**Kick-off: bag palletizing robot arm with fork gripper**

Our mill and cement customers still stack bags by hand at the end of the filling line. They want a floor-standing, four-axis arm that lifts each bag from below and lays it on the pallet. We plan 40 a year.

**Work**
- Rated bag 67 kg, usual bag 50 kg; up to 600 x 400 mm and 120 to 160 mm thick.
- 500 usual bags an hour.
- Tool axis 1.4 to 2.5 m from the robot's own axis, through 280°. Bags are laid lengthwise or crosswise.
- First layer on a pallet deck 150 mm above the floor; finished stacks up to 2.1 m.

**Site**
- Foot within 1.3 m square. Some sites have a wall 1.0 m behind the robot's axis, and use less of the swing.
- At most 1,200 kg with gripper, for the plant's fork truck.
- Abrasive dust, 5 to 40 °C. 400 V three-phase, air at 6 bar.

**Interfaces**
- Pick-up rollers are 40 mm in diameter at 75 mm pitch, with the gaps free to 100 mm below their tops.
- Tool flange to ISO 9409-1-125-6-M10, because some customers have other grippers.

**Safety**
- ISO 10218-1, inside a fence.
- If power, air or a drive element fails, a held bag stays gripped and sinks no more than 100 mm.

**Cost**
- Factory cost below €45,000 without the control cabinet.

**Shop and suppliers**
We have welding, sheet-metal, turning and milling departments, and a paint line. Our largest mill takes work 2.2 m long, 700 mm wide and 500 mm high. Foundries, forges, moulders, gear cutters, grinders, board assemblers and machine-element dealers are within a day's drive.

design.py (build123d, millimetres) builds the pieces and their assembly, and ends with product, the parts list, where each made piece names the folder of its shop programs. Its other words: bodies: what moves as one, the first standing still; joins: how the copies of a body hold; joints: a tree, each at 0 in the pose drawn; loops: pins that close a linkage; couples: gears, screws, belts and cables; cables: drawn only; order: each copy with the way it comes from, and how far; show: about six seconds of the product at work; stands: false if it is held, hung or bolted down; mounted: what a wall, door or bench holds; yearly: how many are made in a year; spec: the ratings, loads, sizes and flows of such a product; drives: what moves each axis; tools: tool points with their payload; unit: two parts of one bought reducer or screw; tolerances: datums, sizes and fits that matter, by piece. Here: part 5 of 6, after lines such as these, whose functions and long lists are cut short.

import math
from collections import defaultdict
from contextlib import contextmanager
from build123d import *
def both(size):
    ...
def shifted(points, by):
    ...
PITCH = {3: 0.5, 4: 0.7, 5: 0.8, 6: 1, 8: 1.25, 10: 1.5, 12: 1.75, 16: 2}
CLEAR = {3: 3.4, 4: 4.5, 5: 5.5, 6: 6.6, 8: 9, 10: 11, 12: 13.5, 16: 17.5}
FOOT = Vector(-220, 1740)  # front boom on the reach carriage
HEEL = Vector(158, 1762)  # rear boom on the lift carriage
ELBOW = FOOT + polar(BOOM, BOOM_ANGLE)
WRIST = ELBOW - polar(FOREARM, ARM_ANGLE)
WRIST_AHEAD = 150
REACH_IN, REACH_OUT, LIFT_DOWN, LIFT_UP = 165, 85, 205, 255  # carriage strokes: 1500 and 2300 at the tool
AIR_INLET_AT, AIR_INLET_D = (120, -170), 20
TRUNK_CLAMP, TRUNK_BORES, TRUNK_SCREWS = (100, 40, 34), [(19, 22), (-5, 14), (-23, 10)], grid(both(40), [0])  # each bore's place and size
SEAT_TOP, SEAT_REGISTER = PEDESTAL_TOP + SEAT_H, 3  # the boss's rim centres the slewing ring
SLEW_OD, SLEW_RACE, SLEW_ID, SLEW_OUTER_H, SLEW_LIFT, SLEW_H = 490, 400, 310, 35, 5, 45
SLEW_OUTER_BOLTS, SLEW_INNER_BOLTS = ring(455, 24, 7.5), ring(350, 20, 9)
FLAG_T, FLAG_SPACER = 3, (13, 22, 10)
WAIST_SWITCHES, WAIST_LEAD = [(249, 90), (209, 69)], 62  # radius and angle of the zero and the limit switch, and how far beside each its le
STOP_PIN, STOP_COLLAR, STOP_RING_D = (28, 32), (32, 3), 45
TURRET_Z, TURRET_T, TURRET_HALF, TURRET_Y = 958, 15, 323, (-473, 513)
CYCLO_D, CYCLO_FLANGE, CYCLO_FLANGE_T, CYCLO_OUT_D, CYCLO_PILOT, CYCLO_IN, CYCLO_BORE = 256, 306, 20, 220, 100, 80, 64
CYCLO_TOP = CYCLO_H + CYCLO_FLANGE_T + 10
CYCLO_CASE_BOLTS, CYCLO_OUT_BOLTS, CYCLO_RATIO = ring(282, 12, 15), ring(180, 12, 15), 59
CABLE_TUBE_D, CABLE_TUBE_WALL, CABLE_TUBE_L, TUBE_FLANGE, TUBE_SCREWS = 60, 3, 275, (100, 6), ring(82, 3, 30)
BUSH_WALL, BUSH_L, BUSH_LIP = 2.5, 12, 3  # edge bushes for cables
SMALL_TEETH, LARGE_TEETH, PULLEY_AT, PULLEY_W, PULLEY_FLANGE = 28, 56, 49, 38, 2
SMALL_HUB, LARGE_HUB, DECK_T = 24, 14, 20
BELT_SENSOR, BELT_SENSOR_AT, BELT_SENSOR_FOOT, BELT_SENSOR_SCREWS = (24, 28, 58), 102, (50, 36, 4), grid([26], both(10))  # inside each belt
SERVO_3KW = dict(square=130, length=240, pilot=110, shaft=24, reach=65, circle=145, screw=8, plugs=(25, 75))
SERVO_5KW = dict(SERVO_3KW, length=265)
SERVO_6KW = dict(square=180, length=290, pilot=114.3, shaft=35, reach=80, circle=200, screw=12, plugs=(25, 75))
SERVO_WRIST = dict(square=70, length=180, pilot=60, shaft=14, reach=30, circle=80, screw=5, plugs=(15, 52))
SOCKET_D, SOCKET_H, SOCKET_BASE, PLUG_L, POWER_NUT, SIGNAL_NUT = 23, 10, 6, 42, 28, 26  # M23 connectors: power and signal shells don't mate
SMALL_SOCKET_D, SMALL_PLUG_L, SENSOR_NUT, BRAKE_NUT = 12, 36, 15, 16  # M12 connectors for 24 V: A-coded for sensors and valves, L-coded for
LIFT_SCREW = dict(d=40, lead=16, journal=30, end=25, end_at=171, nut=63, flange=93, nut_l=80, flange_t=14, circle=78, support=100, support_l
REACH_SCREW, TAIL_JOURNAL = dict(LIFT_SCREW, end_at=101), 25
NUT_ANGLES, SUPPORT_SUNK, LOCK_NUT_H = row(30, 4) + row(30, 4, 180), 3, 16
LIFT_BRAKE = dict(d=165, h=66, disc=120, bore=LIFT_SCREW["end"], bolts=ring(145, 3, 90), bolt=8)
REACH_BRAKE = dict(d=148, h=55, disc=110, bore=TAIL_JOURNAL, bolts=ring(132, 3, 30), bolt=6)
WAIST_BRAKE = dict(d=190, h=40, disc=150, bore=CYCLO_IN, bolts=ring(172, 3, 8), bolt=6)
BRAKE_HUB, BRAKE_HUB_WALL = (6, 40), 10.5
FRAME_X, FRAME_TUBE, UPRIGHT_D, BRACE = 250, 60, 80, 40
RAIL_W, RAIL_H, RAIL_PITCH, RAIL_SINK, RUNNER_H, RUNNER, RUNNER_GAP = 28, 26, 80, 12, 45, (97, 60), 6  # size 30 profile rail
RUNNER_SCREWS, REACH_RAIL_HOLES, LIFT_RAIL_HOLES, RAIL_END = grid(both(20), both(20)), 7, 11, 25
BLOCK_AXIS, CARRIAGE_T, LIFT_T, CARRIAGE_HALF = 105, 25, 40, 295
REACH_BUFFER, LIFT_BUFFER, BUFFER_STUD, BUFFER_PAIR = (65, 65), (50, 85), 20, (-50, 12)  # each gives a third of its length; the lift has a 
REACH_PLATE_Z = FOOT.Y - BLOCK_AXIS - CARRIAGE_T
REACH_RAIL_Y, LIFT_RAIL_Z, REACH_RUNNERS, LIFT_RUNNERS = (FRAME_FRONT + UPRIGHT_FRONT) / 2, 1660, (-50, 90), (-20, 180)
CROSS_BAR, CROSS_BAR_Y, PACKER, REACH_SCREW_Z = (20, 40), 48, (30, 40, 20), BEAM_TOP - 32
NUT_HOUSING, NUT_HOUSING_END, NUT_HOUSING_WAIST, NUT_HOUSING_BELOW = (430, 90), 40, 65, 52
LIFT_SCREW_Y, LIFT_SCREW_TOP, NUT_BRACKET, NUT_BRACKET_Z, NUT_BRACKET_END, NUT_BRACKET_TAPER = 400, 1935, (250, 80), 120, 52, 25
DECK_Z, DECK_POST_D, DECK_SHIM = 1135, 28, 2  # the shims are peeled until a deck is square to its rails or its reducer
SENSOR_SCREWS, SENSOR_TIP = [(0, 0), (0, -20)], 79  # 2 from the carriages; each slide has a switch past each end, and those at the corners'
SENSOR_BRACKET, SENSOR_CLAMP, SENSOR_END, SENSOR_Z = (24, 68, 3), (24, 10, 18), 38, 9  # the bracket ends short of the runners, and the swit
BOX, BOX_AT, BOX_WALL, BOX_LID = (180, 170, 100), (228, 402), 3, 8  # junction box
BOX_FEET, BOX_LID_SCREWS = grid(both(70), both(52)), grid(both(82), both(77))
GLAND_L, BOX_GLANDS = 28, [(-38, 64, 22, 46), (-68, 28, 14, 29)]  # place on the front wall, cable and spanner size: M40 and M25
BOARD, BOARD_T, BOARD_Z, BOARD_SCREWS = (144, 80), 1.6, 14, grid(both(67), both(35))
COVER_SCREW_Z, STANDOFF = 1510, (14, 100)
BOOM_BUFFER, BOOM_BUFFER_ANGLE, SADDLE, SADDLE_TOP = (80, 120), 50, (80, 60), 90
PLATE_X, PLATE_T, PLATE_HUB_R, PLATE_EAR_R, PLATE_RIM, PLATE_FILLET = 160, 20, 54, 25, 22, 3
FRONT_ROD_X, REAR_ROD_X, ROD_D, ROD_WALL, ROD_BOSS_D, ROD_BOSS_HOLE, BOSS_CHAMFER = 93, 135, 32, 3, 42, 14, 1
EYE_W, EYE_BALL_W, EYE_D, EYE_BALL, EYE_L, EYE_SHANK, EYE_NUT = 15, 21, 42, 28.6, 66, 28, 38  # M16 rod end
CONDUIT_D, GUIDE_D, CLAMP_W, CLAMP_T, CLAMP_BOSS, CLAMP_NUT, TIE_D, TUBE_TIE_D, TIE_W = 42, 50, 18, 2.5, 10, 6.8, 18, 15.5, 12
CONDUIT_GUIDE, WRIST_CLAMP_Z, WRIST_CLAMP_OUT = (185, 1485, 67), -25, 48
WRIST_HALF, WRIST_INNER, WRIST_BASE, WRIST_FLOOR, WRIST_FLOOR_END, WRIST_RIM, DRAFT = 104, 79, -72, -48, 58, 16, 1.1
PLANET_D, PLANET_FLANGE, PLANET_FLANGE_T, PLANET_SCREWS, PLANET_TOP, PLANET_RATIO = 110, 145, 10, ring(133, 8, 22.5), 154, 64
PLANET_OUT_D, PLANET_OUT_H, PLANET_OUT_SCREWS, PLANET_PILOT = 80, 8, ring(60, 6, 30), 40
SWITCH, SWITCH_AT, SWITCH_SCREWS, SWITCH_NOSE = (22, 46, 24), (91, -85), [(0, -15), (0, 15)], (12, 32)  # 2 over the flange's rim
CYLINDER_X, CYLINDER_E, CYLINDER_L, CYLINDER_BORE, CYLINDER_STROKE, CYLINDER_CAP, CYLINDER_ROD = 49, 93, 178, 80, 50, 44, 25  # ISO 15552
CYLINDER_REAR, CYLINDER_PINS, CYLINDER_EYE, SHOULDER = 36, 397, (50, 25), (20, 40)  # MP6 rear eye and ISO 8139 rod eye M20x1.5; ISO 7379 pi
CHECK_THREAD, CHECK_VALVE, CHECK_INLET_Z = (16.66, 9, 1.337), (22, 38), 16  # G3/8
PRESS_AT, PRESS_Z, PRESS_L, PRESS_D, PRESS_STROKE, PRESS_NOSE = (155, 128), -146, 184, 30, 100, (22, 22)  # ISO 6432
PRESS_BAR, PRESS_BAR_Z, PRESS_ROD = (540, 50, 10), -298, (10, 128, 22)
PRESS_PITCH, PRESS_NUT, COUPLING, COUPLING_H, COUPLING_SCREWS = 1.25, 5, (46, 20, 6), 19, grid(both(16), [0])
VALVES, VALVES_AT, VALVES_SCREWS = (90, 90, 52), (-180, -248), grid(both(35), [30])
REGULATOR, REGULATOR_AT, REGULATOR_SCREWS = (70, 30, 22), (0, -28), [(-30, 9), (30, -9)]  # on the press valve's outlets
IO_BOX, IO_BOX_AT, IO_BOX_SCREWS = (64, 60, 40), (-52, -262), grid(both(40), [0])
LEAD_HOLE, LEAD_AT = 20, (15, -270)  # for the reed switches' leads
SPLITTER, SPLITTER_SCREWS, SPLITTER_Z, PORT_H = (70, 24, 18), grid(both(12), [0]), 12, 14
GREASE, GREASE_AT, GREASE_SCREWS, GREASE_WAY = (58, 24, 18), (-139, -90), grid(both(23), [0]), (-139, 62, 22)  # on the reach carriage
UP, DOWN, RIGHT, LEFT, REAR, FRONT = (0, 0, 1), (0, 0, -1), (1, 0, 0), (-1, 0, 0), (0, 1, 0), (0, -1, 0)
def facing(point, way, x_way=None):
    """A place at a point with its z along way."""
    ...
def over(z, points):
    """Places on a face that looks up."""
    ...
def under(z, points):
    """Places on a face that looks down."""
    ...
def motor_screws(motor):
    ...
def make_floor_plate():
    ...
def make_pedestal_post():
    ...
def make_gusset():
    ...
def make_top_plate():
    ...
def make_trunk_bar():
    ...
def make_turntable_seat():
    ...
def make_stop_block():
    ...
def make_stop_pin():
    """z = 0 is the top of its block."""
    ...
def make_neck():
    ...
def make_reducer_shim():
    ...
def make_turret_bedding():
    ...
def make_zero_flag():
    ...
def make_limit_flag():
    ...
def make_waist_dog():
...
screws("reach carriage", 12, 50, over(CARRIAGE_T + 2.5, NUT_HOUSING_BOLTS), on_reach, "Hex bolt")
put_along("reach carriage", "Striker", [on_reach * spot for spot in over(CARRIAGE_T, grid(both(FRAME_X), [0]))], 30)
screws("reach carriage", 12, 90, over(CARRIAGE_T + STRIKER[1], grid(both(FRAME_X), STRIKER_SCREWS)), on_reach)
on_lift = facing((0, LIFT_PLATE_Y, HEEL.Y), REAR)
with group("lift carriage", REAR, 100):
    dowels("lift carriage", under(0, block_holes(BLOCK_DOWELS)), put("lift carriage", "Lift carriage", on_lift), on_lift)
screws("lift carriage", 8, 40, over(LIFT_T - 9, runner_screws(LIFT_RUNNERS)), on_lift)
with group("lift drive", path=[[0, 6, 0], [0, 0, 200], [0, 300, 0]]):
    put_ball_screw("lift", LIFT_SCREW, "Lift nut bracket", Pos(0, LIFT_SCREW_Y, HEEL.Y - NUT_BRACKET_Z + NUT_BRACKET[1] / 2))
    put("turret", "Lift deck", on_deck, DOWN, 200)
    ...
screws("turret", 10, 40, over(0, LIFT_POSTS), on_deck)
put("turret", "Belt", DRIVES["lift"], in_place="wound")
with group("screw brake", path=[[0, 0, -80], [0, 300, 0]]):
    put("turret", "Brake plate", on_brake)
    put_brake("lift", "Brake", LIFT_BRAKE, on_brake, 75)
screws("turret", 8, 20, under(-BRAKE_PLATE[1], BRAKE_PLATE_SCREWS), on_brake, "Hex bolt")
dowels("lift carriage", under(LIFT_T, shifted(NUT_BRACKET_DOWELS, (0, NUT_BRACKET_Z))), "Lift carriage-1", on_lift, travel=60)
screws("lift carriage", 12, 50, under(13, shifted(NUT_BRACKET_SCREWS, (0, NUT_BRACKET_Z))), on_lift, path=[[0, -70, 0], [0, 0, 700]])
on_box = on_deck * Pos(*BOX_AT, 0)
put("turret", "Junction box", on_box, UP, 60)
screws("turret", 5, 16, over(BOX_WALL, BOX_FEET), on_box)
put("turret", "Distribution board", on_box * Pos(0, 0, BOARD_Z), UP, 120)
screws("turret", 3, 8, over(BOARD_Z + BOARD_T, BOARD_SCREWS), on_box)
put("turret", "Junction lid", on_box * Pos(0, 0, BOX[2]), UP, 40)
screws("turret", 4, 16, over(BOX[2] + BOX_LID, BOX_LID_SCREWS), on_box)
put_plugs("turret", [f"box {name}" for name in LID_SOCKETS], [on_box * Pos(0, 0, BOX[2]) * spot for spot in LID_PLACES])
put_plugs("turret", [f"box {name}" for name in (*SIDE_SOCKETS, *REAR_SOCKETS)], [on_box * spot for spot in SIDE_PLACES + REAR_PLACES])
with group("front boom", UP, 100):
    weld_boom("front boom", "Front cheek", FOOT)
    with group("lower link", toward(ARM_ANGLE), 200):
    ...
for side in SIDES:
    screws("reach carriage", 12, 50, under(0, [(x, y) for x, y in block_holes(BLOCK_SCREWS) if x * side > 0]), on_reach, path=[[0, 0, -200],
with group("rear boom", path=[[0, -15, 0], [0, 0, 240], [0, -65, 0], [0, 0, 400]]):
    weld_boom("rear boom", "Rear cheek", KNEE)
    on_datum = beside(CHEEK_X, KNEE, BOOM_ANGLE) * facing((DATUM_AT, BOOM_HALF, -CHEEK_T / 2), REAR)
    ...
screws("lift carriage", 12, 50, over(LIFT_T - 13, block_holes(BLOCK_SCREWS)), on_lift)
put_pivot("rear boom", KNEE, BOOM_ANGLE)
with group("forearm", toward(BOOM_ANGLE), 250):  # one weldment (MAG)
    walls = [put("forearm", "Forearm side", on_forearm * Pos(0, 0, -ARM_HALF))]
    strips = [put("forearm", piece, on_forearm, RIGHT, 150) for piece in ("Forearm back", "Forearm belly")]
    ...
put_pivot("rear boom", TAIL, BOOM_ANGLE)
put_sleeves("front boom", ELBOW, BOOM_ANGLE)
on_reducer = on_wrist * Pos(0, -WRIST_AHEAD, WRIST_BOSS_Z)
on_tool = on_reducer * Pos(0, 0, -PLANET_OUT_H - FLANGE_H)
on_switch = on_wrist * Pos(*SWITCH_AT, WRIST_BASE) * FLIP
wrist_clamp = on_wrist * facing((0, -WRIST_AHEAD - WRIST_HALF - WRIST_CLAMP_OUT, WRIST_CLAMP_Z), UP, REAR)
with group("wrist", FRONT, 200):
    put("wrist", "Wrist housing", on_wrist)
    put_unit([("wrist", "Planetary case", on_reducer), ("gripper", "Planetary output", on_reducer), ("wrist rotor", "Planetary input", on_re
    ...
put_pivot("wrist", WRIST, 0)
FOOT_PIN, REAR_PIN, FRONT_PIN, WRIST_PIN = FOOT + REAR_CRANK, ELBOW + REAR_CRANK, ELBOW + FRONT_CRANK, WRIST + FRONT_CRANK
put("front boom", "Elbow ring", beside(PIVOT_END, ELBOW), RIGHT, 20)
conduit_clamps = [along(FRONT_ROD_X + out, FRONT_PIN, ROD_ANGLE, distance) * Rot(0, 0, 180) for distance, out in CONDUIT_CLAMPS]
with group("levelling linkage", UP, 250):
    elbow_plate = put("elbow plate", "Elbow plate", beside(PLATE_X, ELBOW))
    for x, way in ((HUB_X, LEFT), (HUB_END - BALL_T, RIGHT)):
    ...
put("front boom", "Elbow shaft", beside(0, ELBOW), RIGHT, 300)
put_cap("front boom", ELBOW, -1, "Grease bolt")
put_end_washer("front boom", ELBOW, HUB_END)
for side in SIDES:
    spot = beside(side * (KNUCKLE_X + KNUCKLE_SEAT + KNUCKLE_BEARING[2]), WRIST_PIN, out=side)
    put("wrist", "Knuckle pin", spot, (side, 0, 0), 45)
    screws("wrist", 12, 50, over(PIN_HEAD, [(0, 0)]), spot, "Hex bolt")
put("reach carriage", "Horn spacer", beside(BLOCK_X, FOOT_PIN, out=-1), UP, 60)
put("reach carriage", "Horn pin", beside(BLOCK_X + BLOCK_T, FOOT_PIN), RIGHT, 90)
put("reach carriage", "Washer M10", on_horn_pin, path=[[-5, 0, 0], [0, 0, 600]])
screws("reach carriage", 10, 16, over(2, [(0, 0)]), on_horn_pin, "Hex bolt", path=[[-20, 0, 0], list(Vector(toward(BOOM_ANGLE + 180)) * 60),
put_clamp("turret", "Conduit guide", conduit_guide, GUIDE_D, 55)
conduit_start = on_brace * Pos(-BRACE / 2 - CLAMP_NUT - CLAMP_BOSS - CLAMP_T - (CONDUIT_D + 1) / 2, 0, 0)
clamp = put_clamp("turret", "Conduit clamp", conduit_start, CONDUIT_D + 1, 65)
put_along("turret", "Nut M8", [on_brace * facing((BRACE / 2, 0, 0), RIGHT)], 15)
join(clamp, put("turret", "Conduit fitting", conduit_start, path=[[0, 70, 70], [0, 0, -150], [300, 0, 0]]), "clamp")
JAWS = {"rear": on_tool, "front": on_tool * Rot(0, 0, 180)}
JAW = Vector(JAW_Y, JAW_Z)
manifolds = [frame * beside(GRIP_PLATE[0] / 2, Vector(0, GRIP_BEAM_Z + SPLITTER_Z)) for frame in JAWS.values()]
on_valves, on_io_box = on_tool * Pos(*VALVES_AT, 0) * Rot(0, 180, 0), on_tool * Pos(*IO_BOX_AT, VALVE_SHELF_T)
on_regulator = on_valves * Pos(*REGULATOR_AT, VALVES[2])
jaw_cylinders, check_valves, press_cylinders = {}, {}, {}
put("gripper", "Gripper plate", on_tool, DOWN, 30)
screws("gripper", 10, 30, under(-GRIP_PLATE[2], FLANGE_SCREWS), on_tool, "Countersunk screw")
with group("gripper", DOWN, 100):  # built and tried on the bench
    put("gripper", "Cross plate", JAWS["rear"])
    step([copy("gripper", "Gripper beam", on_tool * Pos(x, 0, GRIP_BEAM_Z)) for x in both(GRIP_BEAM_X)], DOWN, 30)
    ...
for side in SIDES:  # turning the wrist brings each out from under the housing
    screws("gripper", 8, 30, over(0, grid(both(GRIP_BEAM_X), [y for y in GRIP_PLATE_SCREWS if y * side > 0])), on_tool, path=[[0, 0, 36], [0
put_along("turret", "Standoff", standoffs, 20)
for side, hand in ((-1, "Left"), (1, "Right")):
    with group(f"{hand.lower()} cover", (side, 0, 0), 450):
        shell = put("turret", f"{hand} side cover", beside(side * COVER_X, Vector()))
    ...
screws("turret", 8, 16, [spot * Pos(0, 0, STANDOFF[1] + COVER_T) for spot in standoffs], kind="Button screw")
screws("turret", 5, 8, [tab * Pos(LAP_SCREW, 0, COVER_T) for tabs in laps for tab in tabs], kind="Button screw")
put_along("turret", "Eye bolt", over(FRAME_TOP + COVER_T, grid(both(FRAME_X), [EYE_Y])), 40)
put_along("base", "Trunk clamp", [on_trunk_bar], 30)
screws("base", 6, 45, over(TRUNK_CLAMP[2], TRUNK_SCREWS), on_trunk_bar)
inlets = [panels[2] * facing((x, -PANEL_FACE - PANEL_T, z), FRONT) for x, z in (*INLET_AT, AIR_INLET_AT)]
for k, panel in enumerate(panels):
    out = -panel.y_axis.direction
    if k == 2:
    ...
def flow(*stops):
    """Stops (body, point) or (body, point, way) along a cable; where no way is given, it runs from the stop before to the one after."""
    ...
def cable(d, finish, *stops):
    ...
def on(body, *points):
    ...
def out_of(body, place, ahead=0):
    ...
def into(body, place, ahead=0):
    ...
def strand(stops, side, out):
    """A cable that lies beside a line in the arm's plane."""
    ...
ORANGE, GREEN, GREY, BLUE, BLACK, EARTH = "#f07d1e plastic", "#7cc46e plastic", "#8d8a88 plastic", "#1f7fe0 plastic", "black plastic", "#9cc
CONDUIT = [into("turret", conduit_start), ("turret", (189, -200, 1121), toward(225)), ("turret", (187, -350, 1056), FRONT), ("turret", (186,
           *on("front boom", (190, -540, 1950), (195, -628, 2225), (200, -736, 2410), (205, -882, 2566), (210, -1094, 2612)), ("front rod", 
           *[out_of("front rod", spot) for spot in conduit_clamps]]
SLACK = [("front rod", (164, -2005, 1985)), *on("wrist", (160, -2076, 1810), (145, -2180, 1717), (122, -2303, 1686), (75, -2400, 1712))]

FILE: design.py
SLING = [("front rod", (164, -2015, 1965)), *on("wrist", (168, -2085, 1775), (160, -2192, 1612), (140, -2280, 1555), (85, -2370, 1535), (25, -2410, 1560)), out_of("wrist", wrist_clamp),
         *on("wrist", (-20, -2440, 1760), (-15, -2395, 1990), (-15, -2415, 2105)), *on("gripper", (-40, -2490, 2155), (-80, -2570, 2087), (-120, -2585, 1938), (-108, -2585, 1710), (-85, -2585, 1530))]


def from_lid(name, x, rise):
    """Out of the junction box's lid, and forward in a lane between the frame and the right cover."""
    at = plugs[f"box {name}"].position
    return [out_of("turret", plugs[f"box {name}"]), *on("turret", ((at.X + x) / 2, at.Y - 5, 1390 + rise), (x, 285, 1395 + rise), (x, 190, 1330 + rise))]


def from_side(name):
    """Out of the junction box's side, and forward along the right cover."""
    at = plugs[f"box {name}"].position
    z = at.Z + (at.Y - BOX_AT[1]) / 4
    return [out_of("turret", plugs[f"box {name}"]), ("turret", (at.X + 30, at.Y - 32, z), FRONT), ("turret", (at.X + 30, 290, z), FRONT)]


def to_switch(sensor):
    tail = sensor * facing((0, SENSOR_TIP - 55, SENSOR_Z), FRONT)
    return [("turret", (sensor * Pos(0, -15, 22)).position), into("turret", tail)]


def up_the_waist(k, x, y):
    """From an inlet through the clamp and up the cable tube, with over a metre free to twist, laid straight at the middle of the waist's range.
    The inlets' modules unclip and pass through the tube, to change the waist's belt."""
    held = [(on_trunk_bar * Pos(TRUNK_BORES[k][0], end, TRUNK_CLAMP[2] / 2)).position for end in both(TRUNK_CLAMP[1] / 2)[::-1]]
    return [into("base", inlets[k], -22), ("base", ((inlets[k].position.X + held[0].X) / 2, held[0].Y + 110, inlets[k].position.Z)), *[("base", point, UP) for point in held],
            ("turret", (x, y, SEAT_TOP - 30), UP), ("turret", (x, y, DECK_Z + 15), UP)]


def from_rear(name, *points):
    return [out_of("turret", plugs[f"box {name}"]), *on("turret", *points)]


def to_belt_sensor(drive, side):
    """Between the belt and its plate."""
    lead = belt_sensors[drive] * facing((0, side * BELT_SENSOR[1] / 2, 14), (0, side, 0))
    return [into("turret", lead, 25), into("turret", lead)]


def to_waist_switch(switch):
    return [*[into("turret", switch * facing((0, WAIST_LEAD, z), DOWN)) for z in (-TURRET_T - 5, -5)], into("turret", switch * facing((0, SWITCH[1] / 2, SWITCH[2] * 0.75), REAR))]


def down_the_arm(side, out):
    return [*strand([into("turret", conduit_start, 45), *CONDUIT], side, out), *strand([out_of("front rod", conduit_clamps[-1], 40)], side, out)]


def box_to_arm(start, side, out):
    """Over the brace, and through the conduit."""
    shift = Vector(side, -side, 0) + Vector(0, -0.5, 1) * out
    return [*start[:3], *on("turret", *[Vector(point) + shift for point in ((355, 110, 1395), (262, 10, 1398), (198, -10, 1335))]), *down_the_arm(side, out)]


def tube(finish, start, end, *points):
    return cable(8, finish, out_of("gripper", start, PORT_H), *on("gripper", *points), into(*end, PORT_H))


def grease_line(port, *stops):
    """From the nipple block down through the reach carriage."""
    way = (on_reach * Pos(GREASE_WAY[0] + 6 * (port - 1), GREASE_WAY[1])).position
    return cable(4, BLACK, out_of("reach carriage", on_grease * GREASE_PORTS[port], PORT_H), *[("reach carriage", way + Vector(0, 0, z), DOWN) for z in (CARRIAGE_T - 5, 0)], *[("reach carriage", *stop) for stop in stops])


glands = [on_box * facing((x, -BOX[1] / 2 - GLAND_L, z), FRONT) for x, z, *_ in BOX_GLANDS]
valve_ports, manifold_ports = [on_valves * port for port in VALVE_PORTS], [[manifold * port for port in SPLITTER_PORTS] for manifold in manifolds]
press_ports = {key: [spot * port for port in PRESS_PORTS] for key, spot in press_cylinders.items()}
jaw_ports = {name: [(f"{name} barrel", port) for port in (check_valves[name] * CHECK_INLET, spot * CYLINDER_PORTS[1])] for name, spot in jaw_cylinders.items()}
PRESS_FEED = [("gripper", (0, -2548, 1390), (1, 0.05, 0.05)), ("gripper", (132, -2530, 1398)), ("gripper", (204, -2440, 1390), (0.2, 1, -0.15))]  # the two tubes, tied together
runner_ends, grease_z = [FOOT.X + y + end * RUNNER[0] / 2 for y, end in zip(REACH_RUNNERS, (1, -1))], REACH_PLATE_Z - 10
cables = [
    cable(22, ORANGE, *up_the_waist(0, 11, 3), *on("turret", (60, 45, 1248), (165, 160, 1225)), into("turret", glands[0])),
    cable(14, GREEN, *up_the_waist(1, -11, 8), *on("turret", (15, 75, 1225), (120, 185, 1190)), into("turret", glands[1])),
    cable(12, ORANGE, *from_lid("waist power", 318, 0), *on("turret", (295, 90, 1288), (200, 85, 1295), (60, -5, 1320), (-80, -15, 1325)), into("turret", plugs["waist power"])),
    cable(8, GREEN, *from_lid("waist feedback", 318, 22), *on("turret", (300, 105, 1305), (200, 102, 1318), (60, 10, 1350), (-85, -5, 1375)), into("turret", plugs["waist feedback"])),
    cable(12, ORANGE, *from_lid("reach power", 340, 0), *on("turret", (340, -150, 1310), (260, -268, 1300)), into("turret", plugs["reach power"])),
    cable(8, GREEN, *from_lid("reach feedback", 340, 22), *on("turret", (325, -130, 1330), (260, -218, 1305)), into("turret", plugs["reach feedback"])),
    cable(14, ORANGE, out_of("turret", plugs["box lift power"]), *on("turret", (110, 510, 1375), (-60, 560, 1350), (-180, 583, 1350)), into("turret", plugs["lift power"])),
    cable(8, GREEN, out_of("turret", plugs["box lift feedback"]), *on("turret", (140, 505, 1420), (-60, 555, 1400), (-190, 578, 1400)), into("turret", plugs["lift feedback"])),
    cable(6, GREY, *from_rear("lift brake", (170, 565, 1140), (155, 510, 1040), (135, 420, 1005)), ("turret", (LIFT_BRAKE["d"] / 2, LIFT_SCREW_Y, TURRET_Z + 45), LEFT)),
    cable(6, GREY, *from_rear("waist brake", (218, 565, 1135), (200, 500, 1050), (170, 300, 1050), (112, 140, 1025)), into("turret", on_waist_brake * Rot(0, 0, 50) * facing((WAIST_BRAKE["d"] / 2, 0, 30), RIGHT))),
    cable(6, GREY, *from_rear("reach brake", (325, 555, 1205), (385, 480, 1240), (385, 290, 1245), (310, 108, 1255), (190, 108, 1268), (50, 108, 1335)),
          into("turret", on_reach_brake * facing((0, REACH_BRAKE["d"] / 2, 40), REAR))),
    cable(5, GREY, *from_rear("lift belt", (140, 575, 1170), (60, 525, 1100), (-40, 480, 1098)), *to_belt_sensor("lift", 1)),
    cable(5, GREY, *from_rear("waist belt", (205, 580, 1165), (185, 510, 1085), (150, 300, 1085), (50, 165, 1098)), *to_belt_sensor("waist", 1)),
    cable(5, GREY, *from_rear("reach belt", (320, 555, 1150), (375, 480, 1110), (380, 250, 1110), (368, -100, 1265), (240, -290, 1385), (165, -400, 1412), (130, -462, 1415), (85, -472, 1415)), *to_belt_sensor("reach", 1)),
    cable(5, GREY, *from_side("waist switches"), *on("turret", (365, 255, 1085), (270, 262, 1050), (120, 262, 1025)), *to_waist_switch(waist_switches[0])),
    cable(5, GREY, *from_side("waist switches"), *on("turret", (360, 245, 1075), (275, 225, 1048), (175, 190, 1040)), *to_waist_switch(waist_switches[1])),
    cable(5, GREY, *from_side("reach corner"), *on("turret", (375, -100, 1300), (325, -355, 1440)), *to_switch(reach_sensors[0])),
    cable(5, GREY, *from_side("reach limits"), *on("turret", (385, -110, 1300), (325, -385, 1440)), *to_switch(reach_sensors[1])),
    cable(5, GREY, *from_side("reach limits"), *on("turret", (392, 150, 1270), (385, 105, 1420)), *to_switch(reach_sensors[2])),
    cable(5, GREY, *from_side("lift corners"), *on("turret", (385, 175, 1260), (335, 135, 1312)), *to_switch(lift_sensors[0])),
    cable(5, GREY, *from_side("lift limits"), *on("turret", (375, 175, 1200), (335, 135, 1250)), *to_switch(lift_sensors[1])),
    cable(5, GREY, *from_side("lift corners"), *on("turret", (398, 215, 1290), (378, 185, 1500), (328, 145, 1700), (318, 135, 1860), (305, 130, 1960)), *to_switch(lift_sensors[2])),
    cable(5, GREY, *from_side("lift limits"), *on("turret", (392, 225, 1290), (370, 178, 1500), (320, 135, 1700), (310, 122, 1860), (305, 120, 2000)), *to_switch(lift_sensors[3])),
    cable(CONDUIT_D, "black rubber", *CONDUIT),
    cable(12, ORANGE, *box_to_arm(from_lid("wrist power", 362, 10), 6, 9), *strand(SLACK, 0, 4), ("wrist", (25, -2425, 1760)), into("wrist", plugs["wrist power"])),
    cable(8, GREEN, *box_to_arm(from_lid("wrist feedback", 362, 40), 8, -8), *strand(SLACK, 0, -6), ("wrist", (20, -2395, 1785)), into("wrist", plugs["wrist feedback"])),
    cable(5, GREY, *box_to_arm(from_side("wrist zero"), 0, -13), *strand(SLACK, -8, -1),
          *on("wrist", (58, -2432, 1706), (66, -2436, 1674), (96, -2395, 1645), (116, -2325, 1617), (118, -2197, 1590), (114, -2138, 1568), (98, -2140, 1546)), ("wrist", (on_switch * Pos(0, -SWITCH[1] / 2, SWITCH[2] / 2)).position, FRONT)),
    cable(8, GREY, *box_to_arm(from_side("valves"), -8, -7), *strand(SLING, -4.5, -4), ("gripper", (-115, -2610, 1478)), into("gripper", valve_ports[2], PORT_H)),
    cable(8, GREY, *box_to_arm(from_side("jaw switches"), 0, -1), *strand(SLING, 4.5, -4), into("gripper", on_io_box * facing((IO_BOX[0] / 2 - 9, -IO_BOX[1] / 2, IO_BOX[2] * 0.7), FRONT))),
    cable(10, BLUE, *up_the_waist(2, -6, -13), *on("turret", (25, -45, 1235), (100, -20, 1285), (160, -5, 1308)), *down_the_arm(-8, 8), *strand(SLING, 0, 4),
          *on("gripper", (-85, -2582, 1425), (-170, -2572, 1392), (-265, -2548, 1395)), into("gripper", valve_ports[1], PORT_H)),
    *[cable(8, BLUE, out_of("gripper", on_regulator * outlet, PORT_H), ("gripper", first), *[(body, point + Vector(0, 0, rise), way) for body, point, way in flow(*PRESS_FEED)], *on("gripper", *last), into("gripper", port, PORT_H))
      for outlet, port, rise, first, *last in ((REGULATOR_PORTS[0], manifold_ports[0][6], -4, (-120, -2545, 1360), (200, -2350, 1372), (145, -2295, 1380)),
                                               (REGULATOR_PORTS[1], manifold_ports[0][7], 4, (-135, -2556, 1348), (205, -2320, 1378), (150, -2245, 1375)))],
    tube(BLUE, valve_ports[3], jaw_ports["front"][1], (-198, -2405, 1412), (-195, -2345, 1345), (-140, -2310, 1318), (-85, -2290, 1320)),
    tube(BLACK, valve_ports[4], jaw_ports["front"][0], (-216, -2400, 1415), (-210, -2315, 1345), (-150, -2225, 1325), (-103, -2185, 1345)),
    tube(BLUE, valve_ports[5], jaw_ports["rear"][1], (-196, -2390, 1440), (-185, -2310, 1365), (-130, -2255, 1332), (-30, -2245, 1312), (20, -2235, 1318)),
    tube(BLACK, valve_ports[6], jaw_ports["rear"][0], (-214, -2385, 1440), (-198, -2325, 1368), (-135, -2325, 1342), (-40, -2358, 1346)),
    *[cable(4, BLUE, out_of(f"{name} barrel", check_valves[name], CHECK_VALVE[1]), *on(f"{name} barrel", *[(spot * Pos(0, CYLINDER_E / 2 + y, z)).position for y, z in ((56, 85), (16, 150))]),
            into(f"{name} barrel", spot * facing(CYLINDER_PORTS[1].position + Vector(0, PORT_H / 2, 0), DOWN), 7)) for name, spot in jaw_cylinders.items()],
    *[cable(4, GREY, out_of("gripper", on_io_box * facing((IO_BOX[0] / 2, y - 8, IO_BOX[2] * 0.6), RIGHT)), *[("gripper", (on_tool * Pos(*LEAD_AT) * Pos(0, y, z)).position, DOWN) for z in (6, -3)], *on("gripper", *points),
            into(f"{name} barrel", jaw_cylinders[name] * facing((-27, CYLINDER_E / 2 - 1.5, CYLINDER_REAR + CYLINDER_L / 2), REAR)))
      for name, y, *points in (("rear", 3, (16, -2490, 1390), (16, -2400, 1340), (20, -2330, 1338)), ("front", -3, (6, -2495, 1385), (0, -2400, 1336), (-16, -2260, 1336)))],
    cable(5, EARTH, into("base", inlets[0] * Pos(0, 50, 0), -22), *on("base", (85, 335, 330), (45, 360, 680)), into("base", pedestal_earth)),
    cable(5, EARTH, out_of("turret", on_box * facing((-BOX[0] / 2, -60, 15), LEFT)), *on("turret", (112, 320, 1163), (125, 283, 1135), (195, 235, 1020)), into("turret", turret_earth)),
    grease_line(0, ((-170, FOOT.X + 82, 1585),), ((-200, FOOT.X + 95, grease_z - 4),), ((RUNNER[1] / 2 - FRAME_X, FOOT.X + REACH_RUNNERS[1] + 10, grease_z), LEFT)),
    grease_line(1, ((-115, FOOT.X + 60, 1570),), ((-65, FOOT.X + 54, 1550),), ((-REACH_SCREW["flange"] / 2, FOOT.X + NUT_HOUSING[1] / 2 + 7, REACH_SCREW_Z), RIGHT)),
    grease_line(2, ((-95, FOOT.X + 64, grease_z - 8),), ((140, FOOT.X + 80, grease_z),), ((FRAME_X - RUNNER[1] / 2, FOOT.X + REACH_RUNNERS[1] + 10, grease_z), RIGHT)),
    *[cable(4, BLACK, *[("reach carriage", (x, y, grease_z), REAR) for y in runner_ends]) for x in both(FRAME_X)],
]
# The links between the manifolds run straight across, so that an even gallery feeds an odd one: the rod ends' on the right is even, and on the left odd
for turn, ports, other, (near, far), right in zip(JAWS.values(), manifold_ports, manifold_ports[::-1], (("front", "rear"), ("rear", "front")), (True, False)):
    rods, caps = (ports[0:4:2], ports[1:4:2]) if right else (ports[1:4:2], ports[0:4:2])
    for finish, start, end, *points in (
        (BLUE, rods[0], press_ports[near, right][0], (165, -2, 40), (205, 60, -38) if right else (250, 0, -15), (205, -5, -133) if right else (245, -55, -125)),
        (BLUE, rods[1], press_ports[far, right][0], (172, 75, 42), *([(200, 230, 12), (205, 265, -78), (205, 210, -133)] if right else [(245, 120, 10), (270, 175, -75), (222, 190, -133)])),
        (BLACK, caps[0], press_ports[near, right][1], (156, -2 if right else -40, 42), (200, -40 if right else -70, 47)),
        (BLACK, caps[1], press_ports[far, right][1], (142, 62, 50) if right else (164, 45, 56), (195, 130, 72), (222, 172, 45)),
        (BLUE if right else BLACK, ports[4], other[5], (126, -74, -6), (103, -88, 10), (60, -104, 8), (0, -112, 8), (-60, -104, 8), (-103, -88, 10), (-126, -74, -6)),
    ):
        cables.append(tube(finish, start, ("gripper", end), *[(turn * Pos(*point)).position for point in points]))

for body, point, way in flow(*SLACK)[:4] + flow(*SLING)[1:3] + flow(*SLING)[7:12] + flow(*SLING)[-1:] + flow(*SLACK)[4:]:
    put(body, "Cable tie", facing(point, way, Vector(RIGHT).cross(way)), in_place="tied")
for body, point, way in flow(*PRESS_FEED)[::2]:
    put(body, "Tube tie", facing(point, way, way.cross(Vector(UP))), in_place="tied")


# The product

STEEL, STRONG_STEEL, SHEET, SHAFT_STEEL, TURNING_STEEL = "mild steel S235", "structural steel S355", "steel DC01", "alloy steel 42CrMo4", "steel C45"

PLATE, ALLOY_SHEET, PAINT = "aluminium 6061-T6", "aluminium 5052-H32", "#d9dadc paint"
MADE = {  # by material and finish
    (STEEL, PAINT): ["Floor plate", "Pedestal post", "Gusset", "Top plate", "Stop block", "Waist dog", "Turret plate", "Deck post", "Sill", "Front post", "Upright", "Brace", "Beam", "Reach rail seat",
                     "Lift rail seat", "Buffer shelf", "Buffer pad", "Upright cap", "Packer", "Cross bar", "Tail plate", "Jack block", "Brake plate", "Front plate", "Cable tube", "Tube flange", "Lap tab", "Front rod tube", "Rear rod tube", "Short rod plug", "Long rod plug",
                     "Knuckle bridge", "Rod head", "Trunk bar", "Dog rib", "Buffer gusset", "Upper rib", "Lower rib", "Ear rib"],
    (STRONG_STEEL, PAINT): ["Forearm side", "Forearm back", "Forearm belly", "Forearm fin", "Forearm roof", "Forearm boss"],
    (STRONG_STEEL, "#f2540c paint"): ["Tine"],
    (SHEET, PAINT): ["Panel", "Inlet panel", "Right side cover", "Left side cover", "Right front cover", "Left front cover", "Right rear cover", "Left rear cover", "Corner facet", "Doubler"],
    ("stainless steel 304", "stainless steel"): ["Name plate", "Press foot", "Zero flag", "Limit flag"],
    (SHEET, "steel"): ["Reducer shim"],
    (SHEET, "zinc steel"): ["Datum plate"],
    (SHAFT_STEEL, "zinc steel"): ["Jaw shaft", "Horn pin"],
    (SHAFT_STEEL, "steel"): ["Pivot shaft", "Elbow shaft", "Foot shaft"],
    (TURNING_STEEL, "zinc steel"): ["Pivot cap", "Cone spacer", "Heel tube", "Elbow ring", "Elbow tube", "Horn spacer", "Knuckle pin"],
    (TURNING_STEEL, PAINT): ["Pivot sleeve", "Foot spacer"],
    (TURNING_STEEL, "blackened steel"): ["Tool flange", "End washer"],
    (SHAFT_STEEL, "blackened steel"): ["Stop pin", "Rod pin"],
    (PLATE, PAINT): ["Turntable seat", "Neck", "Front cheek", "Rear cheek", "Link hub", "Link bar", "Shaft block", "Horn block", "Heel block", "Bearing cover", "Seal retainer", "Elbow plate",
                     "Right knuckle", "Left knuckle", "Buffer saddle", "Boom stop"],
    (PLATE, "aluminium"): ["Waist deck", "Lift deck", "Reach carriage", "Lift carriage", "Reach nut housing", "Lift nut bracket", "Gripper plate", "Gripper beam", "Hanger", "Swing arm", "Jaw lever", "Tine bar",
                           "Cylinder anchor", "Press bar", "Cross plate", "Striker", "Dust ring"],
    (ALLOY_SHEET, PAINT): ["Boom web", "Boom bulkhead"],
    (ALLOY_SHEET, "aluminium"): ["Valve shelf"],
    ("aluminium A356", PAINT): ["Wrist housing"],
    ("FR4", "green"): ["Distribution board"],
}
STANDARDS = {"Cap screw": "ISO4762", "Button screw": "ISO7380", "Countersunk screw": "ISO10642", "Hex bolt": "ISO4017", "Set screw": "ISO4026", "Stud": "ROD", "Dowel": "ISO2338", "Nut": "ISO4032", "Thin nut": "ISO4035", "Washer": "ISO7089"}


def threads(spots, size, depth, pitch=None, male=False):
    """Threads that run from the spots down their z."""
    return [{"male": male, "d": size, "pitch": pitch or PITCH[size], "from": [round(v, 3) for v in spot.position], "to": [round(v, 3) for v in (spot * Pos(0, 0, -depth)).position]} for spot in spots]


def stud_thread(size, length, top=0, pitch=None):
    return threads([Pos(0, 0, top)], size, length, pitch, male=True)


def unit(bought, finish, material="steel", **parts):
    """The parts of one bought unit, each with its grams, or with its grams and threads."""
    return {name.replace("_", " "): {"bought": bought, "finish": finish, "material": material, **dict(zip(("grams", "threads"), part if isinstance(part, tuple) else (part,)))} for name, part in parts.items()}


def pulley_thread(teeth, bore):
    hub, screw_z = pulley_hub(teeth, bore)
    return threads([facing((hub / 2, 0, screw_z), RIGHT)], 6, 12)


def plug_threads(spots, d=SOCKET_D, male=True):
    return threads([spot * Pos(0, 0, SOCKET_H) for spot in spots], d, SOCKET_H, 1, male)


def clamp_thread(bore):
    return threads([facing((bore / 2 + CLAMP_T + CLAMP_BOSS, 0, 0), RIGHT)], 8, CLAMP_BOSS - 0.5)


def screw_thread(screw):
    return stud_thread(screw["journal"], PULLEY_AT - SUPPORT_SUNK, PULLEY_AT, 1.5)


PLANNED = {"Front plate": threads(over(DECK_T, [(CONDUIT_GUIDE[0], CONDUIT_GUIDE[1] - REACH_SCREW_Z)]), 8, DECK_T),
           "Wrist housing": threads([facing((0, -WRIST_AHEAD - WRIST_HALF, WRIST_CLAMP_Z), FRONT)], 8, 14)}  # for the clamps' studs
BOUGHT = {
    **{name: {"bought": f"{STANDARDS[kind]} {size}", **({"finish": "zinc steel"} if kind == "Button screw" else {})} for name in places for kind, _, size in [name.rpartition(" ")] if kind in STANDARDS},
    "Rivet": {"bought": "RIVET 4x3"},
    "Knuckle bearing outer": {"bought": "BEARING 6205", "finish": "blackened steel"}, "Knuckle bearing inner": {"bought": "BEARING 6205"},
    **unit("deep groove ball bearing 6008-2RS, 40 x 68 x 15", "steel", Elbow_bearing_outer=120, Elbow_bearing_inner=70),
    **unit("taper roller bearing 32008, 40 x 68 x 19", "steel", Bearing_cup=90, Bearing_cone=180),
    **unit("radial shaft seal 50 x 68 x 8, NBR", "black rubber", "rubber NBR", Shaft_seal=22),
    **unit("four-point slewing ring bearing, gearless, sealed, preloaded, 400 raceway, with centring diameters", "#3a3a40 steel", Slewing_outer_ring=15500, Slewing_inner_ring=(15000, threads(over(SLEW_H, SLEW_INNER_BOLTS), 12, SLEW_H - SLEW_LIFT))),
    **unit("hollow cycloidal reducer, ratio 59, 1800 N m", "dark grey paint", Cycloid_case=(15000, threads(over(CYCLO_TOP, WAIST_BRAKE["bolts"]), 6, 14)), Cycloid_output=(11500, threads(under(0, CYCLO_OUT_BOLTS), 12, 28)), Cycloid_input=3000),
    **unit("AC servo motor 3 kW 400 V, 9.5 N m, 3000 rpm, with 24 V brake and absolute encoder", "black paint", Servo_3_kW_case=(8500, threads(over(0, motor_screws(SERVO_3KW)), 8, 16) + plug_threads(socket_places(SERVO_3KW))), Servo_3_kW_rotor=3000),
    **unit("AC servo motor 5 kW 400 V, 15.9 N m, 3000 rpm, with 24 V brake and absolute encoder", "black paint", Servo_5_kW_case=(11500, threads(over(0, motor_screws(SERVO_5KW)), 8, 16) + plug_threads(socket_places(SERVO_5KW))), Servo_5_kW_rotor=4200),
    **unit("AC servo motor 6 kW 400 V, 19 N m, 3000 rpm, with 24 V brake and absolute encoder", "black paint", Servo_6_kW_case=(17000, threads(over(0, motor_screws(SERVO_6KW)), 12, 24) + plug_threads(socket_places(SERVO_6KW))), Servo_6_kW_rotor=7000),
    **unit("AC servo motor 0.75 kW 400 V, 2.4 N m, 3000 rpm, with 24 V brake and absolute encoder", "black paint", Wrist_servo_case=(2500, plug_threads(socket_places(SERVO_WRIST))), Wrist_servo_rotor=700),
    **unit("flanged planetary reducer, ratio 64, 300 N m, with output bearing", "#8c8f93 paint", Planetary_case=(3800, threads(over(PLANET_TOP, motor_screws(SERVO_WRIST)), 5, 12)),
           Planetary_output=(1900, threads(under(-PLANET_OUT_H, PLANET_OUT_SCREWS), 8, 14)), Planetary_input=400),
    **unit("M23 power plug, 6 poles, keyed, 630 V 30 A", "nickel", "brass", Power_plug=(120, plug_threads([ORIGIN], male=False))),
    **unit("M23 signal plug, 12 poles, keyed, 160 V 7 A", "nickel", "brass", Signal_plug=(95, plug_threads([ORIGIN], male=False))),
    **unit("M12 plug, A-coded, 30 V 2 A", "nickel", "brass", Sensor_plug=(20, plug_threads([ORIGIN], SMALL_SOCKET_D, False))),
    **unit("M12 plug, L-coded, 63 V 12 A", "nickel", "brass", Brake_plug=(25, plug_threads([ORIGIN], SMALL_SOCKET_D, False))),
    **unit("timing belt HTD 800-8M-30", "black rubber", "rubber CR", Belt=135),
    **unit("timing pulley HTD 28-8M-30, bore 24, keyed", "blackened steel", Motor_pulley_24=(1200, pulley_thread(SMALL_TEETH, SERVO_3KW["shaft"]))),
    **unit("timing pulley HTD 28-8M-30, bore 35, keyed", "blackened steel", Motor_pulley_35=(1150, pulley_thread(SMALL_TEETH, SERVO_6KW["shaft"]))),
    **unit("timing pulley HTD 56-8M-30 without flanges, bore 80, keyed", "aluminium", "aluminium", Waist_pulley=(1250, pulley_thread(LARGE_TEETH, CYCLO_IN))),
    **unit("timing pulley HTD 56-8M-30 without flanges, bore 25, keyed", "aluminium", "aluminium", Reach_pulley=(1600, pulley_thread(LARGE_TEETH, REACH_SCREW["end"]))),
    **unit("timing pulley HTD 56-8M-30 without flanges, bore 25, keyed", "aluminium", "aluminium", Lift_pulley=(1600, pulley_thread(LARGE_TEETH, LIFT_SCREW["end"]))),
    **unit("ball screw 40 x 16 with flanged nut, both ends machined", "steel", Reach_screw=(5400, screw_thread(REACH_SCREW)), Reach_nut=1600),
    **unit("ball screw 40 x 16 with flanged nut, ends machined", "steel", Lift_screw=(8200, screw_thread(LIFT_SCREW)), Lift_nut=1600),
    **unit("parallel key DIN 6885 8 x 7 x 45", "steel", Reach_key=19),
    **unit("parallel key DIN 6885 8 x 7 x 110", "steel", Lift_key=48),
    **unit("parallel key DIN 6885 8 x 7 x 28", "steel", Brake_key=12),
    **unit("axial angular contact ball bearing ZKLF 30100, sealed, 65 kN dynamic, 108 kN static", "steel", Reach_support=1350, Reach_support_rings=300, Lift_support=1350, Lift_support_rings=300),
    **unit("precision lock nut M30x1.5", "blackened steel", Reach_lock_nut=(110, threads([Pos(0, 0, LOCK_NUT_H)], REACH_SCREW["journal"], LOCK_NUT_H, 1.5))),
    **unit("precision lock nut M30x1.5", "blackened steel", Lift_lock_nut=(110, threads([Pos(0, 0, LOCK_NUT_H)], LIFT_SCREW["journal"], LOCK_NUT_H, 1.5))),
    **unit("floating bearing unit FF25", "blackened steel", Floating_support=600, Floating_ring=100),
    **unit("spring-applied brake 24 V 50 W, 60 N m, hub bored 25", "zinc steel", Brake_body=5800, Brake_disc=900),
    **unit("spring-applied brake 24 V 40 W, 32 N m, hub bored 25", "zinc steel", Reach_brake_body=4100, Reach_brake_disc=600),
    **unit("flat spring-applied brake 24 V 45 W, 50 N m, hub bored 80", "zinc steel", Waist_brake_body=5300, Waist_brake_disc=1300),
    **unit("pourable epoxy resin for bedding and potting, steel-filled, 26 ml", "#55585c plastic", "resin", Reach_bedding=55),
    **unit("pourable epoxy resin for bedding and potting, steel-filled, 42 ml", "#55585c plastic", "resin", Lift_bedding=90),
    **unit("pourable epoxy resin for bedding and potting, steel-filled, 60 ml", "#55585c plastic", "resin", Turret_bedding=130),
    **unit("laminated peel shim 11 x 28, stainless", "stainless steel", Deck_shim=8),
    **unit("spacer sleeve 13 x 22 x 10, steel", "zinc steel", Flag_spacer=19),
    **unit("heavy washer DIN 7349 M8", "zinc steel", Thick_washer_M8=9),
    **unit("heavy washer DIN 7349 M10", "zinc steel", Thick_washer_M10=13),
    **unit("heavy washer DIN 7349 M12", "zinc steel", Thick_washer_M12=27),
    **unit("grease nipple M6, DIN 71412 A, straight", "zinc steel", Grease_nipple=(3.1, stud_thread(6, 5.5))),
    **unit("greaseable hexagon bolt M12 x 35, 10.9, with a flush nipple", "zinc steel", Grease_bolt_M12x35=(42, stud_thread(12, 35))),
    **unit("profile rail guide, size 30, with runner blocks", "steel", Reach_rail=2300, Lift_rail=3750, Runner=(880, threads(over(RUNNER_H, RUNNER_SCREWS), 8, 10))),
    **unit("polyurethane buffer ring 28 x 45 x 29, 90 Shore A", "#3a1612 rubber", "TPU", Stop_ring=34),
    **unit("polyurethane buffer 50 x 85, 90 Shore A, M10 stud, 380 J in 28 mm", "#3a1612 rubber", "TPU", Slide_buffer=(245, stud_thread(10, BUFFER_STUD))),
    **unit("polyurethane buffer 65 x 65, 90 Shore A, M10 stud, 500 J in 22 mm", "#3a1612 rubber", "TPU", Reach_buffer=(330, stud_thread(10, BUFFER_STUD))),
    **unit("polyurethane buffer 80 x 120, 90 Shore A, M12 stud, 1300 J in 38 mm", "#3a1612 rubber", "TPU", Boom_buffer=(850, stud_thread(12, BUFFER_STUD))),
    **unit("two-channel inductive gear-tooth sensor, 24 V, 5 kHz, on any metal, in its mounting block", "aluminium", "aluminium", Belt_sensor=140),
    **unit("two-screw cable clamp for 22, 14 and 10 mm, ribbed", "black plastic", "PA6", Trunk_clamp=110),
    **unit("inductive proximity switch M12, 24 V, 4 mm on any metal, on its bracket", "nickel", "brass", Reference_switch=110),
    **unit("inductive proximity switch M12, 24 V, 4 mm, in its mounting block", "aluminium", "aluminium", Wrist_switch=85),
    **unit("inductive proximity switch M12, 24 V, 4 mm on any metal, in its mounting block", "aluminium", "aluminium", Waist_switch=85),
    **unit("grease nipple block for three 4 mm lines", "aluminium", "aluminium", Grease_block=85),
    **unit("air distributor block, two circuits of 4 push-in ports", "aluminium", "aluminium", Air_manifold=110),
    **unit("air distributor block, two circuits of 3 push-in ports", "aluminium", "aluminium", End_manifold=100),
    **unit("valve island, three bistable 5/2 solenoid valves 24 V 2 W, with regulator, flow controls, silencer and pressure switch", "black plastic", "aluminium", Valve_island=(850, threads(under(0, VALVES_SCREWS), 5, 12) + threads(over(VALVES[2], shifted(REGULATOR_SCREWS, REGULATOR_AT)), 4, 10))),
    **unit("pressure regulator plate for one valve outlet, with reverse flow, set to 1.5 bar", "aluminium", "aluminium", Press_regulator=140),
    **unit("pilot-operated check valve G3/8, for 8 mm tube and a 4 mm pilot", "nickel", "brass", Check_valve=(95, stud_thread(*CHECK_THREAD[:2], pitch=CHECK_THREAD[2]))),
    **unit("flanged piston rod coupling M10x1.25", "zinc steel", Rod_coupling=(50, threads([Pos(0, 0, COUPLING_H)], PRESS_ROD[0], COUPLING_H, PRESS_PITCH))),
    **unit("sensor distribution box 24 V, IP65", "#e4e4e4 plastic", "ABS", Sensor_box=180),
    **unit("junction box 180 x 170 x 108, IP65, with four M23 power, four M23 signal and fourteen M12 sockets, and glands M40 and M25", "#b4b7ba paint", "aluminium", Junction_box=(1480, threads(over(BOX[2], BOX_LID_SCREWS), 4, 12) + threads(over(BOARD_Z, BOARD_SCREWS), 3, 9) + plug_threads(SIDE_PLACES + REAR_PLACES, SMALL_SOCKET_D)),
           Junction_lid=(970, plug_threads(LID_PLACES))),
    **unit("heavy-duty bulkhead connector Han 24 B with modular inserts, 500 V 40 A", "#8c8f93 paint", "aluminium", Inlet=330),
    **unit("bulkhead push-in union for 10 mm tube, M20x1.5", "nickel", "brass", Air_inlet=(60, stud_thread(AIR_INLET_D, 22, pitch=1.5))),
    **unit("hex lock nut M20x1.5", "nickel", "brass", Air_inlet_nut=(8, threads([Pos(0, 0, 5)], AIR_INLET_D, 5, 1.5))),
    **unit("hex nose nut M22x1.5", "zinc steel", Nose_nut=(16, threads([Pos(0, 0, 8)], PRESS_NOSE[0], 8, 1.5))),
    **unit("rod end M16, male, 16 bore", "zinc steel", Rod_end_eye=(170, threads([facing((EYE_SHANK, 0, 0), LEFT)], 16, EYE_L - EYE_SHANK, male=True)), Rod_end_ball=50),
    **unit("two-screw pipe clamp 32, M8 boss", "zinc steel", Rod_clamp=(70, clamp_thread(ROD_D))),
    **unit("two-screw pipe clamp 43, M8 boss", "zinc steel", Conduit_clamp=(80, clamp_thread(CONDUIT_D + 1))),
    **unit("two-screw guide ring 50, smooth bore, M8 boss", "zinc steel", Conduit_guide=(90, clamp_thread(GUIDE_D))),
    **unit("ribbed edge bush for 54 bore tube", "black plastic", "PA6", Edge_bush=8),
    **unit("ribbed edge bush for a 20 hole", "black plastic", "PA6", Lead_bush=2),
    **unit("bare copper tube lug for 6 mm2, 6.4 hole", "tin", "copper", Earth_lug=2),
    **unit("slotted spring pin ISO 8752 8 x 50, heavy duty", "blackened steel", "spring steel", Spring_pin=11),
    **unit("shim ring 40 x 50 x 1, steel, DIN 988", "steel", Shim_ring=5.5),
    **unit("end fitting for 42 mm corrugated conduit", "black plastic", "PA6", Conduit_fitting=35),
    **unit("cable tie 12 x 230", "white plastic", "PA6", Cable_tie=2),
    **unit("cable tie 12 x 150", "white plastic", "PA6", Tube_tie=1.5),
    **unit("oval flange bearing unit UCFL205", "#3d4a5c paint", "cast iron", Flange_bearing_housing=530, Flange_bearing_ring=(90, threads(UCFL_GRUBS, 6, 6))),
    **unit("ISO 15552 air cylinder 80 x 50 with eyes for 20 mm pins and two reed switches, 3016 N at 6 bar", "#4a4c50 paint", "aluminium",
           Jaw_cylinder=(2700, threads(CYLINDER_PORTS[:1], CHECK_THREAD[0], CHECK_THREAD[1] + 3, CHECK_THREAD[2])), Jaw_piston=1400),
    **unit("ISO 6432 air cylinder 25 x 100, 295 N at 6 bar", "stainless steel", Press_cylinder=(260, stud_thread(*PRESS_NOSE, PRESS_NOSE[1], 1.5)), Press_rod=(130, stud_thread(PRESS_ROD[0], PRESS_ROD[2], sum(PRESS_ROD[1:]), PRESS_PITCH))),
    **unit("shoulder screw ISO 7379 20 x 40, M16", "blackened steel", Shoulder_screw=(200, stud_thread(16, 22))),
    **unit("hexagon standoff M8 x 100, male and female", "zinc steel", Standoff=(130, stud_thread(8, 12) + threads([Pos(0, 0, STANDOFF[1])], 8, 18))),
    **unit("lifting eye bolt DIN 580 M16", "zinc steel", Eye_bolt=(280, stud_thread(16, 27))),
}


def joint(name, carrier, moves, place, kind="hinge", **more):
    return {"name": name, "type": kind, "on": carrier, "moves": moves, "at": list(place.position), "axis": list(axis_of(place)), **more}


def pin(one, other, place):
    return {"between": [one, other], "at": list(place.position), "axis": list(axis_of(place))}


def drive(name, by, rated, peak, speed, brake=True):
    return {"joint": name, "by": by, "rated": rated, "peak": peak, "speed": speed, "brake": brake}


def jaws(stroke, press):
    return {**{f"{name} grip": stroke for name in JAWS}, **{f"{name} press": press for name in JAWS}}


joints = [
    joint("waist", "base", "turret", on_seat, range=[-234, 96]),  # beyond either end, the limit switch trips after 1 degree and the dog meets the stop after 5
    joint("reach", "turret", "reach carriage", facing(on_reach.position, FRONT), "slide", range=[-REACH_IN, REACH_OUT]),  # on both slides, limit switches and buffers lie beyond the ends
    joint("lift", "turret", "lift carriage", facing(on_lift.position, DOWN), "slide", range=[-LIFT_DOWN, LIFT_UP]),
    joint("foot", "reach carriage", "front boom", beside(0, FOOT)),
    joint("link", "front boom", "lower link", beside(0, FOOT)),
    joint("heel", "lift carriage", "rear boom", beside(0, HEEL)),
    joint("elbow", "front boom", "forearm", beside(0, ELBOW)),
    joint("elbow plate", "front boom", "elbow plate", beside(PLATE_X, ELBOW)),
    joint("rear rod", "reach carriage", "rear rod", beside(REAR_ROD_X, FOOT_PIN)),
    joint("wrist pivot", "forearm", "wrist", beside(0, WRIST)),
    joint("front rod", "elbow plate", "front rod", beside(FRONT_ROD_X, FRONT_PIN)),
    joint("wrist", "wrist", "gripper", on_reducer, range=[-165, 165]),
    joint("wrist rotor", "wrist", "wrist rotor", on_reducer),
    joint("waist input", "turret", "waist input", on_seat),
    *[joint(f"{name} screw", "turret", f"{name} screw", DRIVES[name]) for name in ("reach", "lift")],
    *[joint(f"{name} rotor", "turret", f"{name} rotor", frame * SMALL_PHASE) for name, frame in DRIVES.items()],
    *[joint(f"{name} jaw", "gripper", f"{name} jaw", frame * beside(0, JAW)) for name, frame in JAWS.items()],
    *[joint(f"{name} barrel", "gripper", f"{name} barrel", facing(spot.position, RIGHT)) for name, spot in jaw_cylinders.items()],
    *[joint(f"{name} grip", f"{name} barrel", f"{name} piston", spot, "slide", range=[-CYLINDER_STROKE, 0]) for name, spot in jaw_cylinders.items()],
    *[joint(f"{name} press", "gripper", f"{name} press", frame * Pos(0, PRESS_AT[1], PRESS_Z), "slide", range=[0, PRESS_STROKE]) for name, frame in JAWS.items()],
]

if __name__ == "__main__":

    def placed(name, piece):
        return [place * piece for place in places[name]]

    assembly = Compound(children=[
        *placed("Floor plate", make_floor_plate()),  # Floor plate
        *placed("Pedestal post", make_pedestal_post()),  # Pedestal post
        *placed("Gusset", make_gusset()),  # Gusset
        *placed("Trunk bar", make_trunk_bar()),  # Trunk bar
        *placed("Top plate", make_top_plate()),  # Top plate
        *placed("Earth lug", make_earth_lug()),  # Earth lug
        *placed("Turntable seat", make_turntable_seat()),  # Turntable seat
        *placed("Stop block", make_stop_block()),  # Stop block
        *placed("Stop ring", make_ring(STOP_PIN[0], STOP_RING_D, STOP_PIN[1] - STOP_COLLAR[1])),  # Stop ring
        *placed("Stop pin", make_stop_pin()),  # Stop pin
        *placed("Slewing outer ring", make_slewing_outer_ring()),  # Slewing outer ring
        *placed("Slewing inner ring", make_slewing_inner_ring()),  # Slewing inner ring

        *placed("Flag spacer", make_ring(*FLAG_SPACER)),  # Flag spacer
        *placed("Zero flag", make_zero_flag()),  # Zero flag
        *placed("Limit flag", make_limit_flag()),  # Limit flag
        *placed("Neck", make_neck()),  # Neck
        *placed("Reducer shim", make_reducer_shim()),  # Reducer shim
        *placed("Cycloid case", make_cycloid_case()),  # Cycloid case
        *placed("Cycloid output", make_cycloid_output()),  # Cycloid output
        *placed("Cycloid input", make_cycloid_input()),  # Cycloid input
        *placed("Turret plate", make_turret_plate()),  # Turret plate
        *placed("Deck post", make_deck_post()),  # Deck post
        *placed("Sill", make_sill()),  # Sill
        *placed("Front post", make_front_post()),  # Front post
        *placed("Upright", make_upright()),  # Upright
        *placed("Brace", make_brace()),  # Brace
        *placed("Beam", make_beam()),  # Beam
        *placed("Reach rail seat", make_reach_rail_seat()),  # Reach rail seat
        *placed("Lift rail seat", make_lift_rail_seat()),  # Lift rail seat
        *placed("Buffer shelf", make_buffer_shelf()),  # Buffer shelf
        *placed("Buffer pad", make_buffer_pad()),  # Buffer pad
        *placed("Upright cap", make_upright_cap()),  # Upright cap
        *placed("Buffer gusset", make_buffer_gusset()),  # Buffer gusset
        *placed("Packer", make_packer()),  # Packer
        *placed("Cross bar", make_cross_bar()),  # Cross bar
        *placed("Front plate", make_front_plate()),  # Front plate
        *placed("Ear rib", make_ear_rib()),  # Ear rib
        *placed("Upper rib", make_upper_rib()),  # Upper rib
        *placed("Lower rib", make_lower_rib()),  # Lower rib
        *placed("Dog rib", make_dog_rib()),  # Dog rib
        *placed("Waist dog", make_waist_dog()),  # Waist dog
        *placed("Reach bedding", make_rail_bedding(REACH_RAIL_HOLES)),  # Reach bedding
        *placed("Lift bedding", make_rail_bedding(LIFT_RAIL_HOLES)),  # Lift bedding
        *placed("Turret bedding", make_turret_bedding()),  # Turret bedding
        *placed("Waist switch", make_block_switch()),  # Waist switch
        *placed("Deck shim", make_ring(CLEAR[10], DECK_POST_D, DECK_SHIM)),  # Deck shim
        *placed("Waist brake body", make_brake_body(WAIST_BRAKE)),  # Waist brake body
        *placed("Waist brake disc", make_brake_disc(WAIST_BRAKE)),  # Waist brake disc
        *placed("Waist pulley", make_pulley(LARGE_TEETH, CYCLO_IN)),  # Waist pulley
        *placed("Waist deck", make_waist_deck()),  # Waist deck
        *placed("Servo 5 kW case", make_servo_case(SERVO_5KW, 8)),  # Servo 5 kW case
        *placed("Servo 5 kW rotor", make_servo_rotor(SERVO_5KW)),  # Servo 5 kW rotor
        *placed("Jack block", make_jack_block()),  # Jack block
        *placed("Servo 3 kW case", make_servo_case(SERVO_3KW, 8)),  # Servo 3 kW case
        *placed("Servo 3 kW rotor", make_servo_rotor(SERVO_3KW)),  # Servo 3 kW rotor
        *placed("Motor pulley 24", make_pulley(SMALL_TEETH, SERVO_3KW["shaft"])),  # Motor pulley 24
        *placed("Power plug", make_plug(POWER_NUT)),  # Power plug
        *placed("Signal plug", make_plug(SIGNAL_NUT)),  # Signal plug
        *placed("Sensor plug", make_plug(SENSOR_NUT, SMALL_SOCKET_D, SMALL_PLUG_L)),  # Sensor plug
        *placed("Brake plug", make_plug(BRAKE_NUT, SMALL_SOCKET_D, SMALL_PLUG_L)),  # Brake plug
        *placed("Belt", make_belt()),  # Belt
        *placed("Belt sensor", make_belt_sensor()),  # Belt sensor
        *placed("Cable tube", make_cable_tube()),  # Cable tube
        *placed("Tube flange", make_tube_flange()),  # Tube flange
        *placed("Edge bush", make_edge_bush(CABLE_TUBE_D - 2 * CABLE_TUBE_WALL, BUSH_L)),  # Edge bush
        *placed("Reach rail", make_rail(REACH_RAIL_HOLES)),  # Reach rail
        *placed("Runner", make_runner()),  # Runner
        *placed("Lift rail", make_rail(LIFT_RAIL_HOLES)),  # Lift rail
        *placed("Reach buffer", make_buffer(*REACH_BUFFER, 10, BUFFER_STUD)),  # Reach buffer
        *placed("Slide buffer", make_buffer(*LIFT_BUFFER, 10, BUFFER_STUD)),  # Slide buffer
        *placed("Reference switch", make_reference_switch()),  # Reference switch
        *placed("Reach screw", make_ball_screw(REACH_SCREW, REACH_THREAD_END, (REACH_KEY, BRAKE_KEY), REACH_BRAKE_AT - BRAKE_HUB[1])),  # Reach screw
        *placed("Reach nut", make_ball_nut(REACH_SCREW)),  # Reach nut
        *placed("Reach nut housing", make_reach_nut_housing()),  # Reach nut housing
        *placed("Reach support", make_fixed_support(REACH_SCREW)),  # Reach support
        *placed("Reach support rings", make_support_rings(REACH_SCREW)),  # Reach support rings
        *placed("Reach lock nut", make_nut(REACH_SCREW["journal"], 41, LOCK_NUT_H)),  # Reach lock nut
        *placed("Floating support", make_floating_support()),  # Floating support
        *placed("Floating ring", make_floating_ring()),  # Floating ring
        *placed("Tail plate", make_tail_plate()),  # Tail plate
        *placed("Brake key", make_parallel_key(*BRAKE_KEY)),  # Brake key
        *placed("Reach brake body", make_brake_body(REACH_BRAKE)),  # Reach brake body
        *placed("Reach brake disc", make_brake_disc(REACH_BRAKE)),  # Reach brake disc
        *placed("Reach key", make_parallel_key(*REACH_KEY)),  # Reach key
        *placed("Reach pulley", make_pulley(LARGE_TEETH, REACH_SCREW["end"])),  # Reach pulley
        *placed("Reach carriage", make_reach_carriage()),  # Reach carriage
        *placed("Striker", make_striker()),  # Striker
        *placed("Grease block", make_block_unit(GREASE, GREASE_SCREWS, CLEAR[5], GREASE_PORTS, 8)),  # Grease block
        *placed("Lift carriage", make_lift_carriage()),  # Lift carriage
        *placed("Lift screw", make_ball_screw(LIFT_SCREW, LIFT_THREAD_END, [LIFT_KEY])),  # Lift screw
        *placed("Lift nut", make_ball_nut(LIFT_SCREW)),  # Lift nut
        *placed("Lift nut bracket", make_lift_nut_bracket()),  # Lift nut bracket
        *placed("Lift support", make_fixed_support(LIFT_SCREW)),  # Lift support
        *placed("Lift support rings", make_support_rings(LIFT_SCREW)),  # Lift support rings
        *placed("Lift lock nut", make_nut(LIFT_SCREW["journal"], 41, LOCK_NUT_H)),  # Lift lock nut
        *placed("Lift deck", make_lift_deck()),  # Lift deck
        *placed("Lift key", make_parallel_key(*LIFT_KEY)),  # Lift key
        *placed("Lift pulley", make_pulley(LARGE_TEETH, LIFT_SCREW["end"])),  # Lift pulley
        *placed("Servo 6 kW case", make_servo_case(SERVO_6KW, 12)),  # Servo 6 kW case
        *placed("Servo 6 kW rotor", make_servo_rotor(SERVO_6KW)),  # Servo 6 kW rotor
        *placed("Motor pulley 35", make_pulley(SMALL_TEETH, SERVO_6KW["shaft"])),  # Motor pulley 35
        *placed("Brake plate", make_brake_plate()),  # Brake plate
        *placed("Brake body", make_brake_body(LIFT_BRAKE)),  # Brake body
        *placed("Brake disc", make_brake_disc(LIFT_BRAKE)),  # Brake disc
        *placed("Junction box", make_junction_box()),  # Junction box
        *placed("Distribution board", make_distribution_board()),  # Distribution board
        *placed("Junction lid", make_junction_lid()),  # Junction lid
        *placed("Front cheek", make_front_cheek()),  # Front cheek
        *placed("Boom web", make_boom_web()),  # Boom web
        *placed("Boom bulkhead", make_boom_bulkhead()),  # Boom bulkhead
        *placed("Link hub", make_link_hub()),  # Link hub
        *placed("Dust ring", make_dust_ring()),  # Dust ring
        *placed("Link bar", make_link_bar()),  # Link bar
        *placed("Buffer saddle", make_buffer_saddle()),  # Buffer saddle
        *placed("Boom buffer", make_buffer(*BOOM_BUFFER, 12, BUFFER_STUD)),  # Boom buffer
        *placed("Bearing cup", make_bearing_cup()),  # Bearing cup
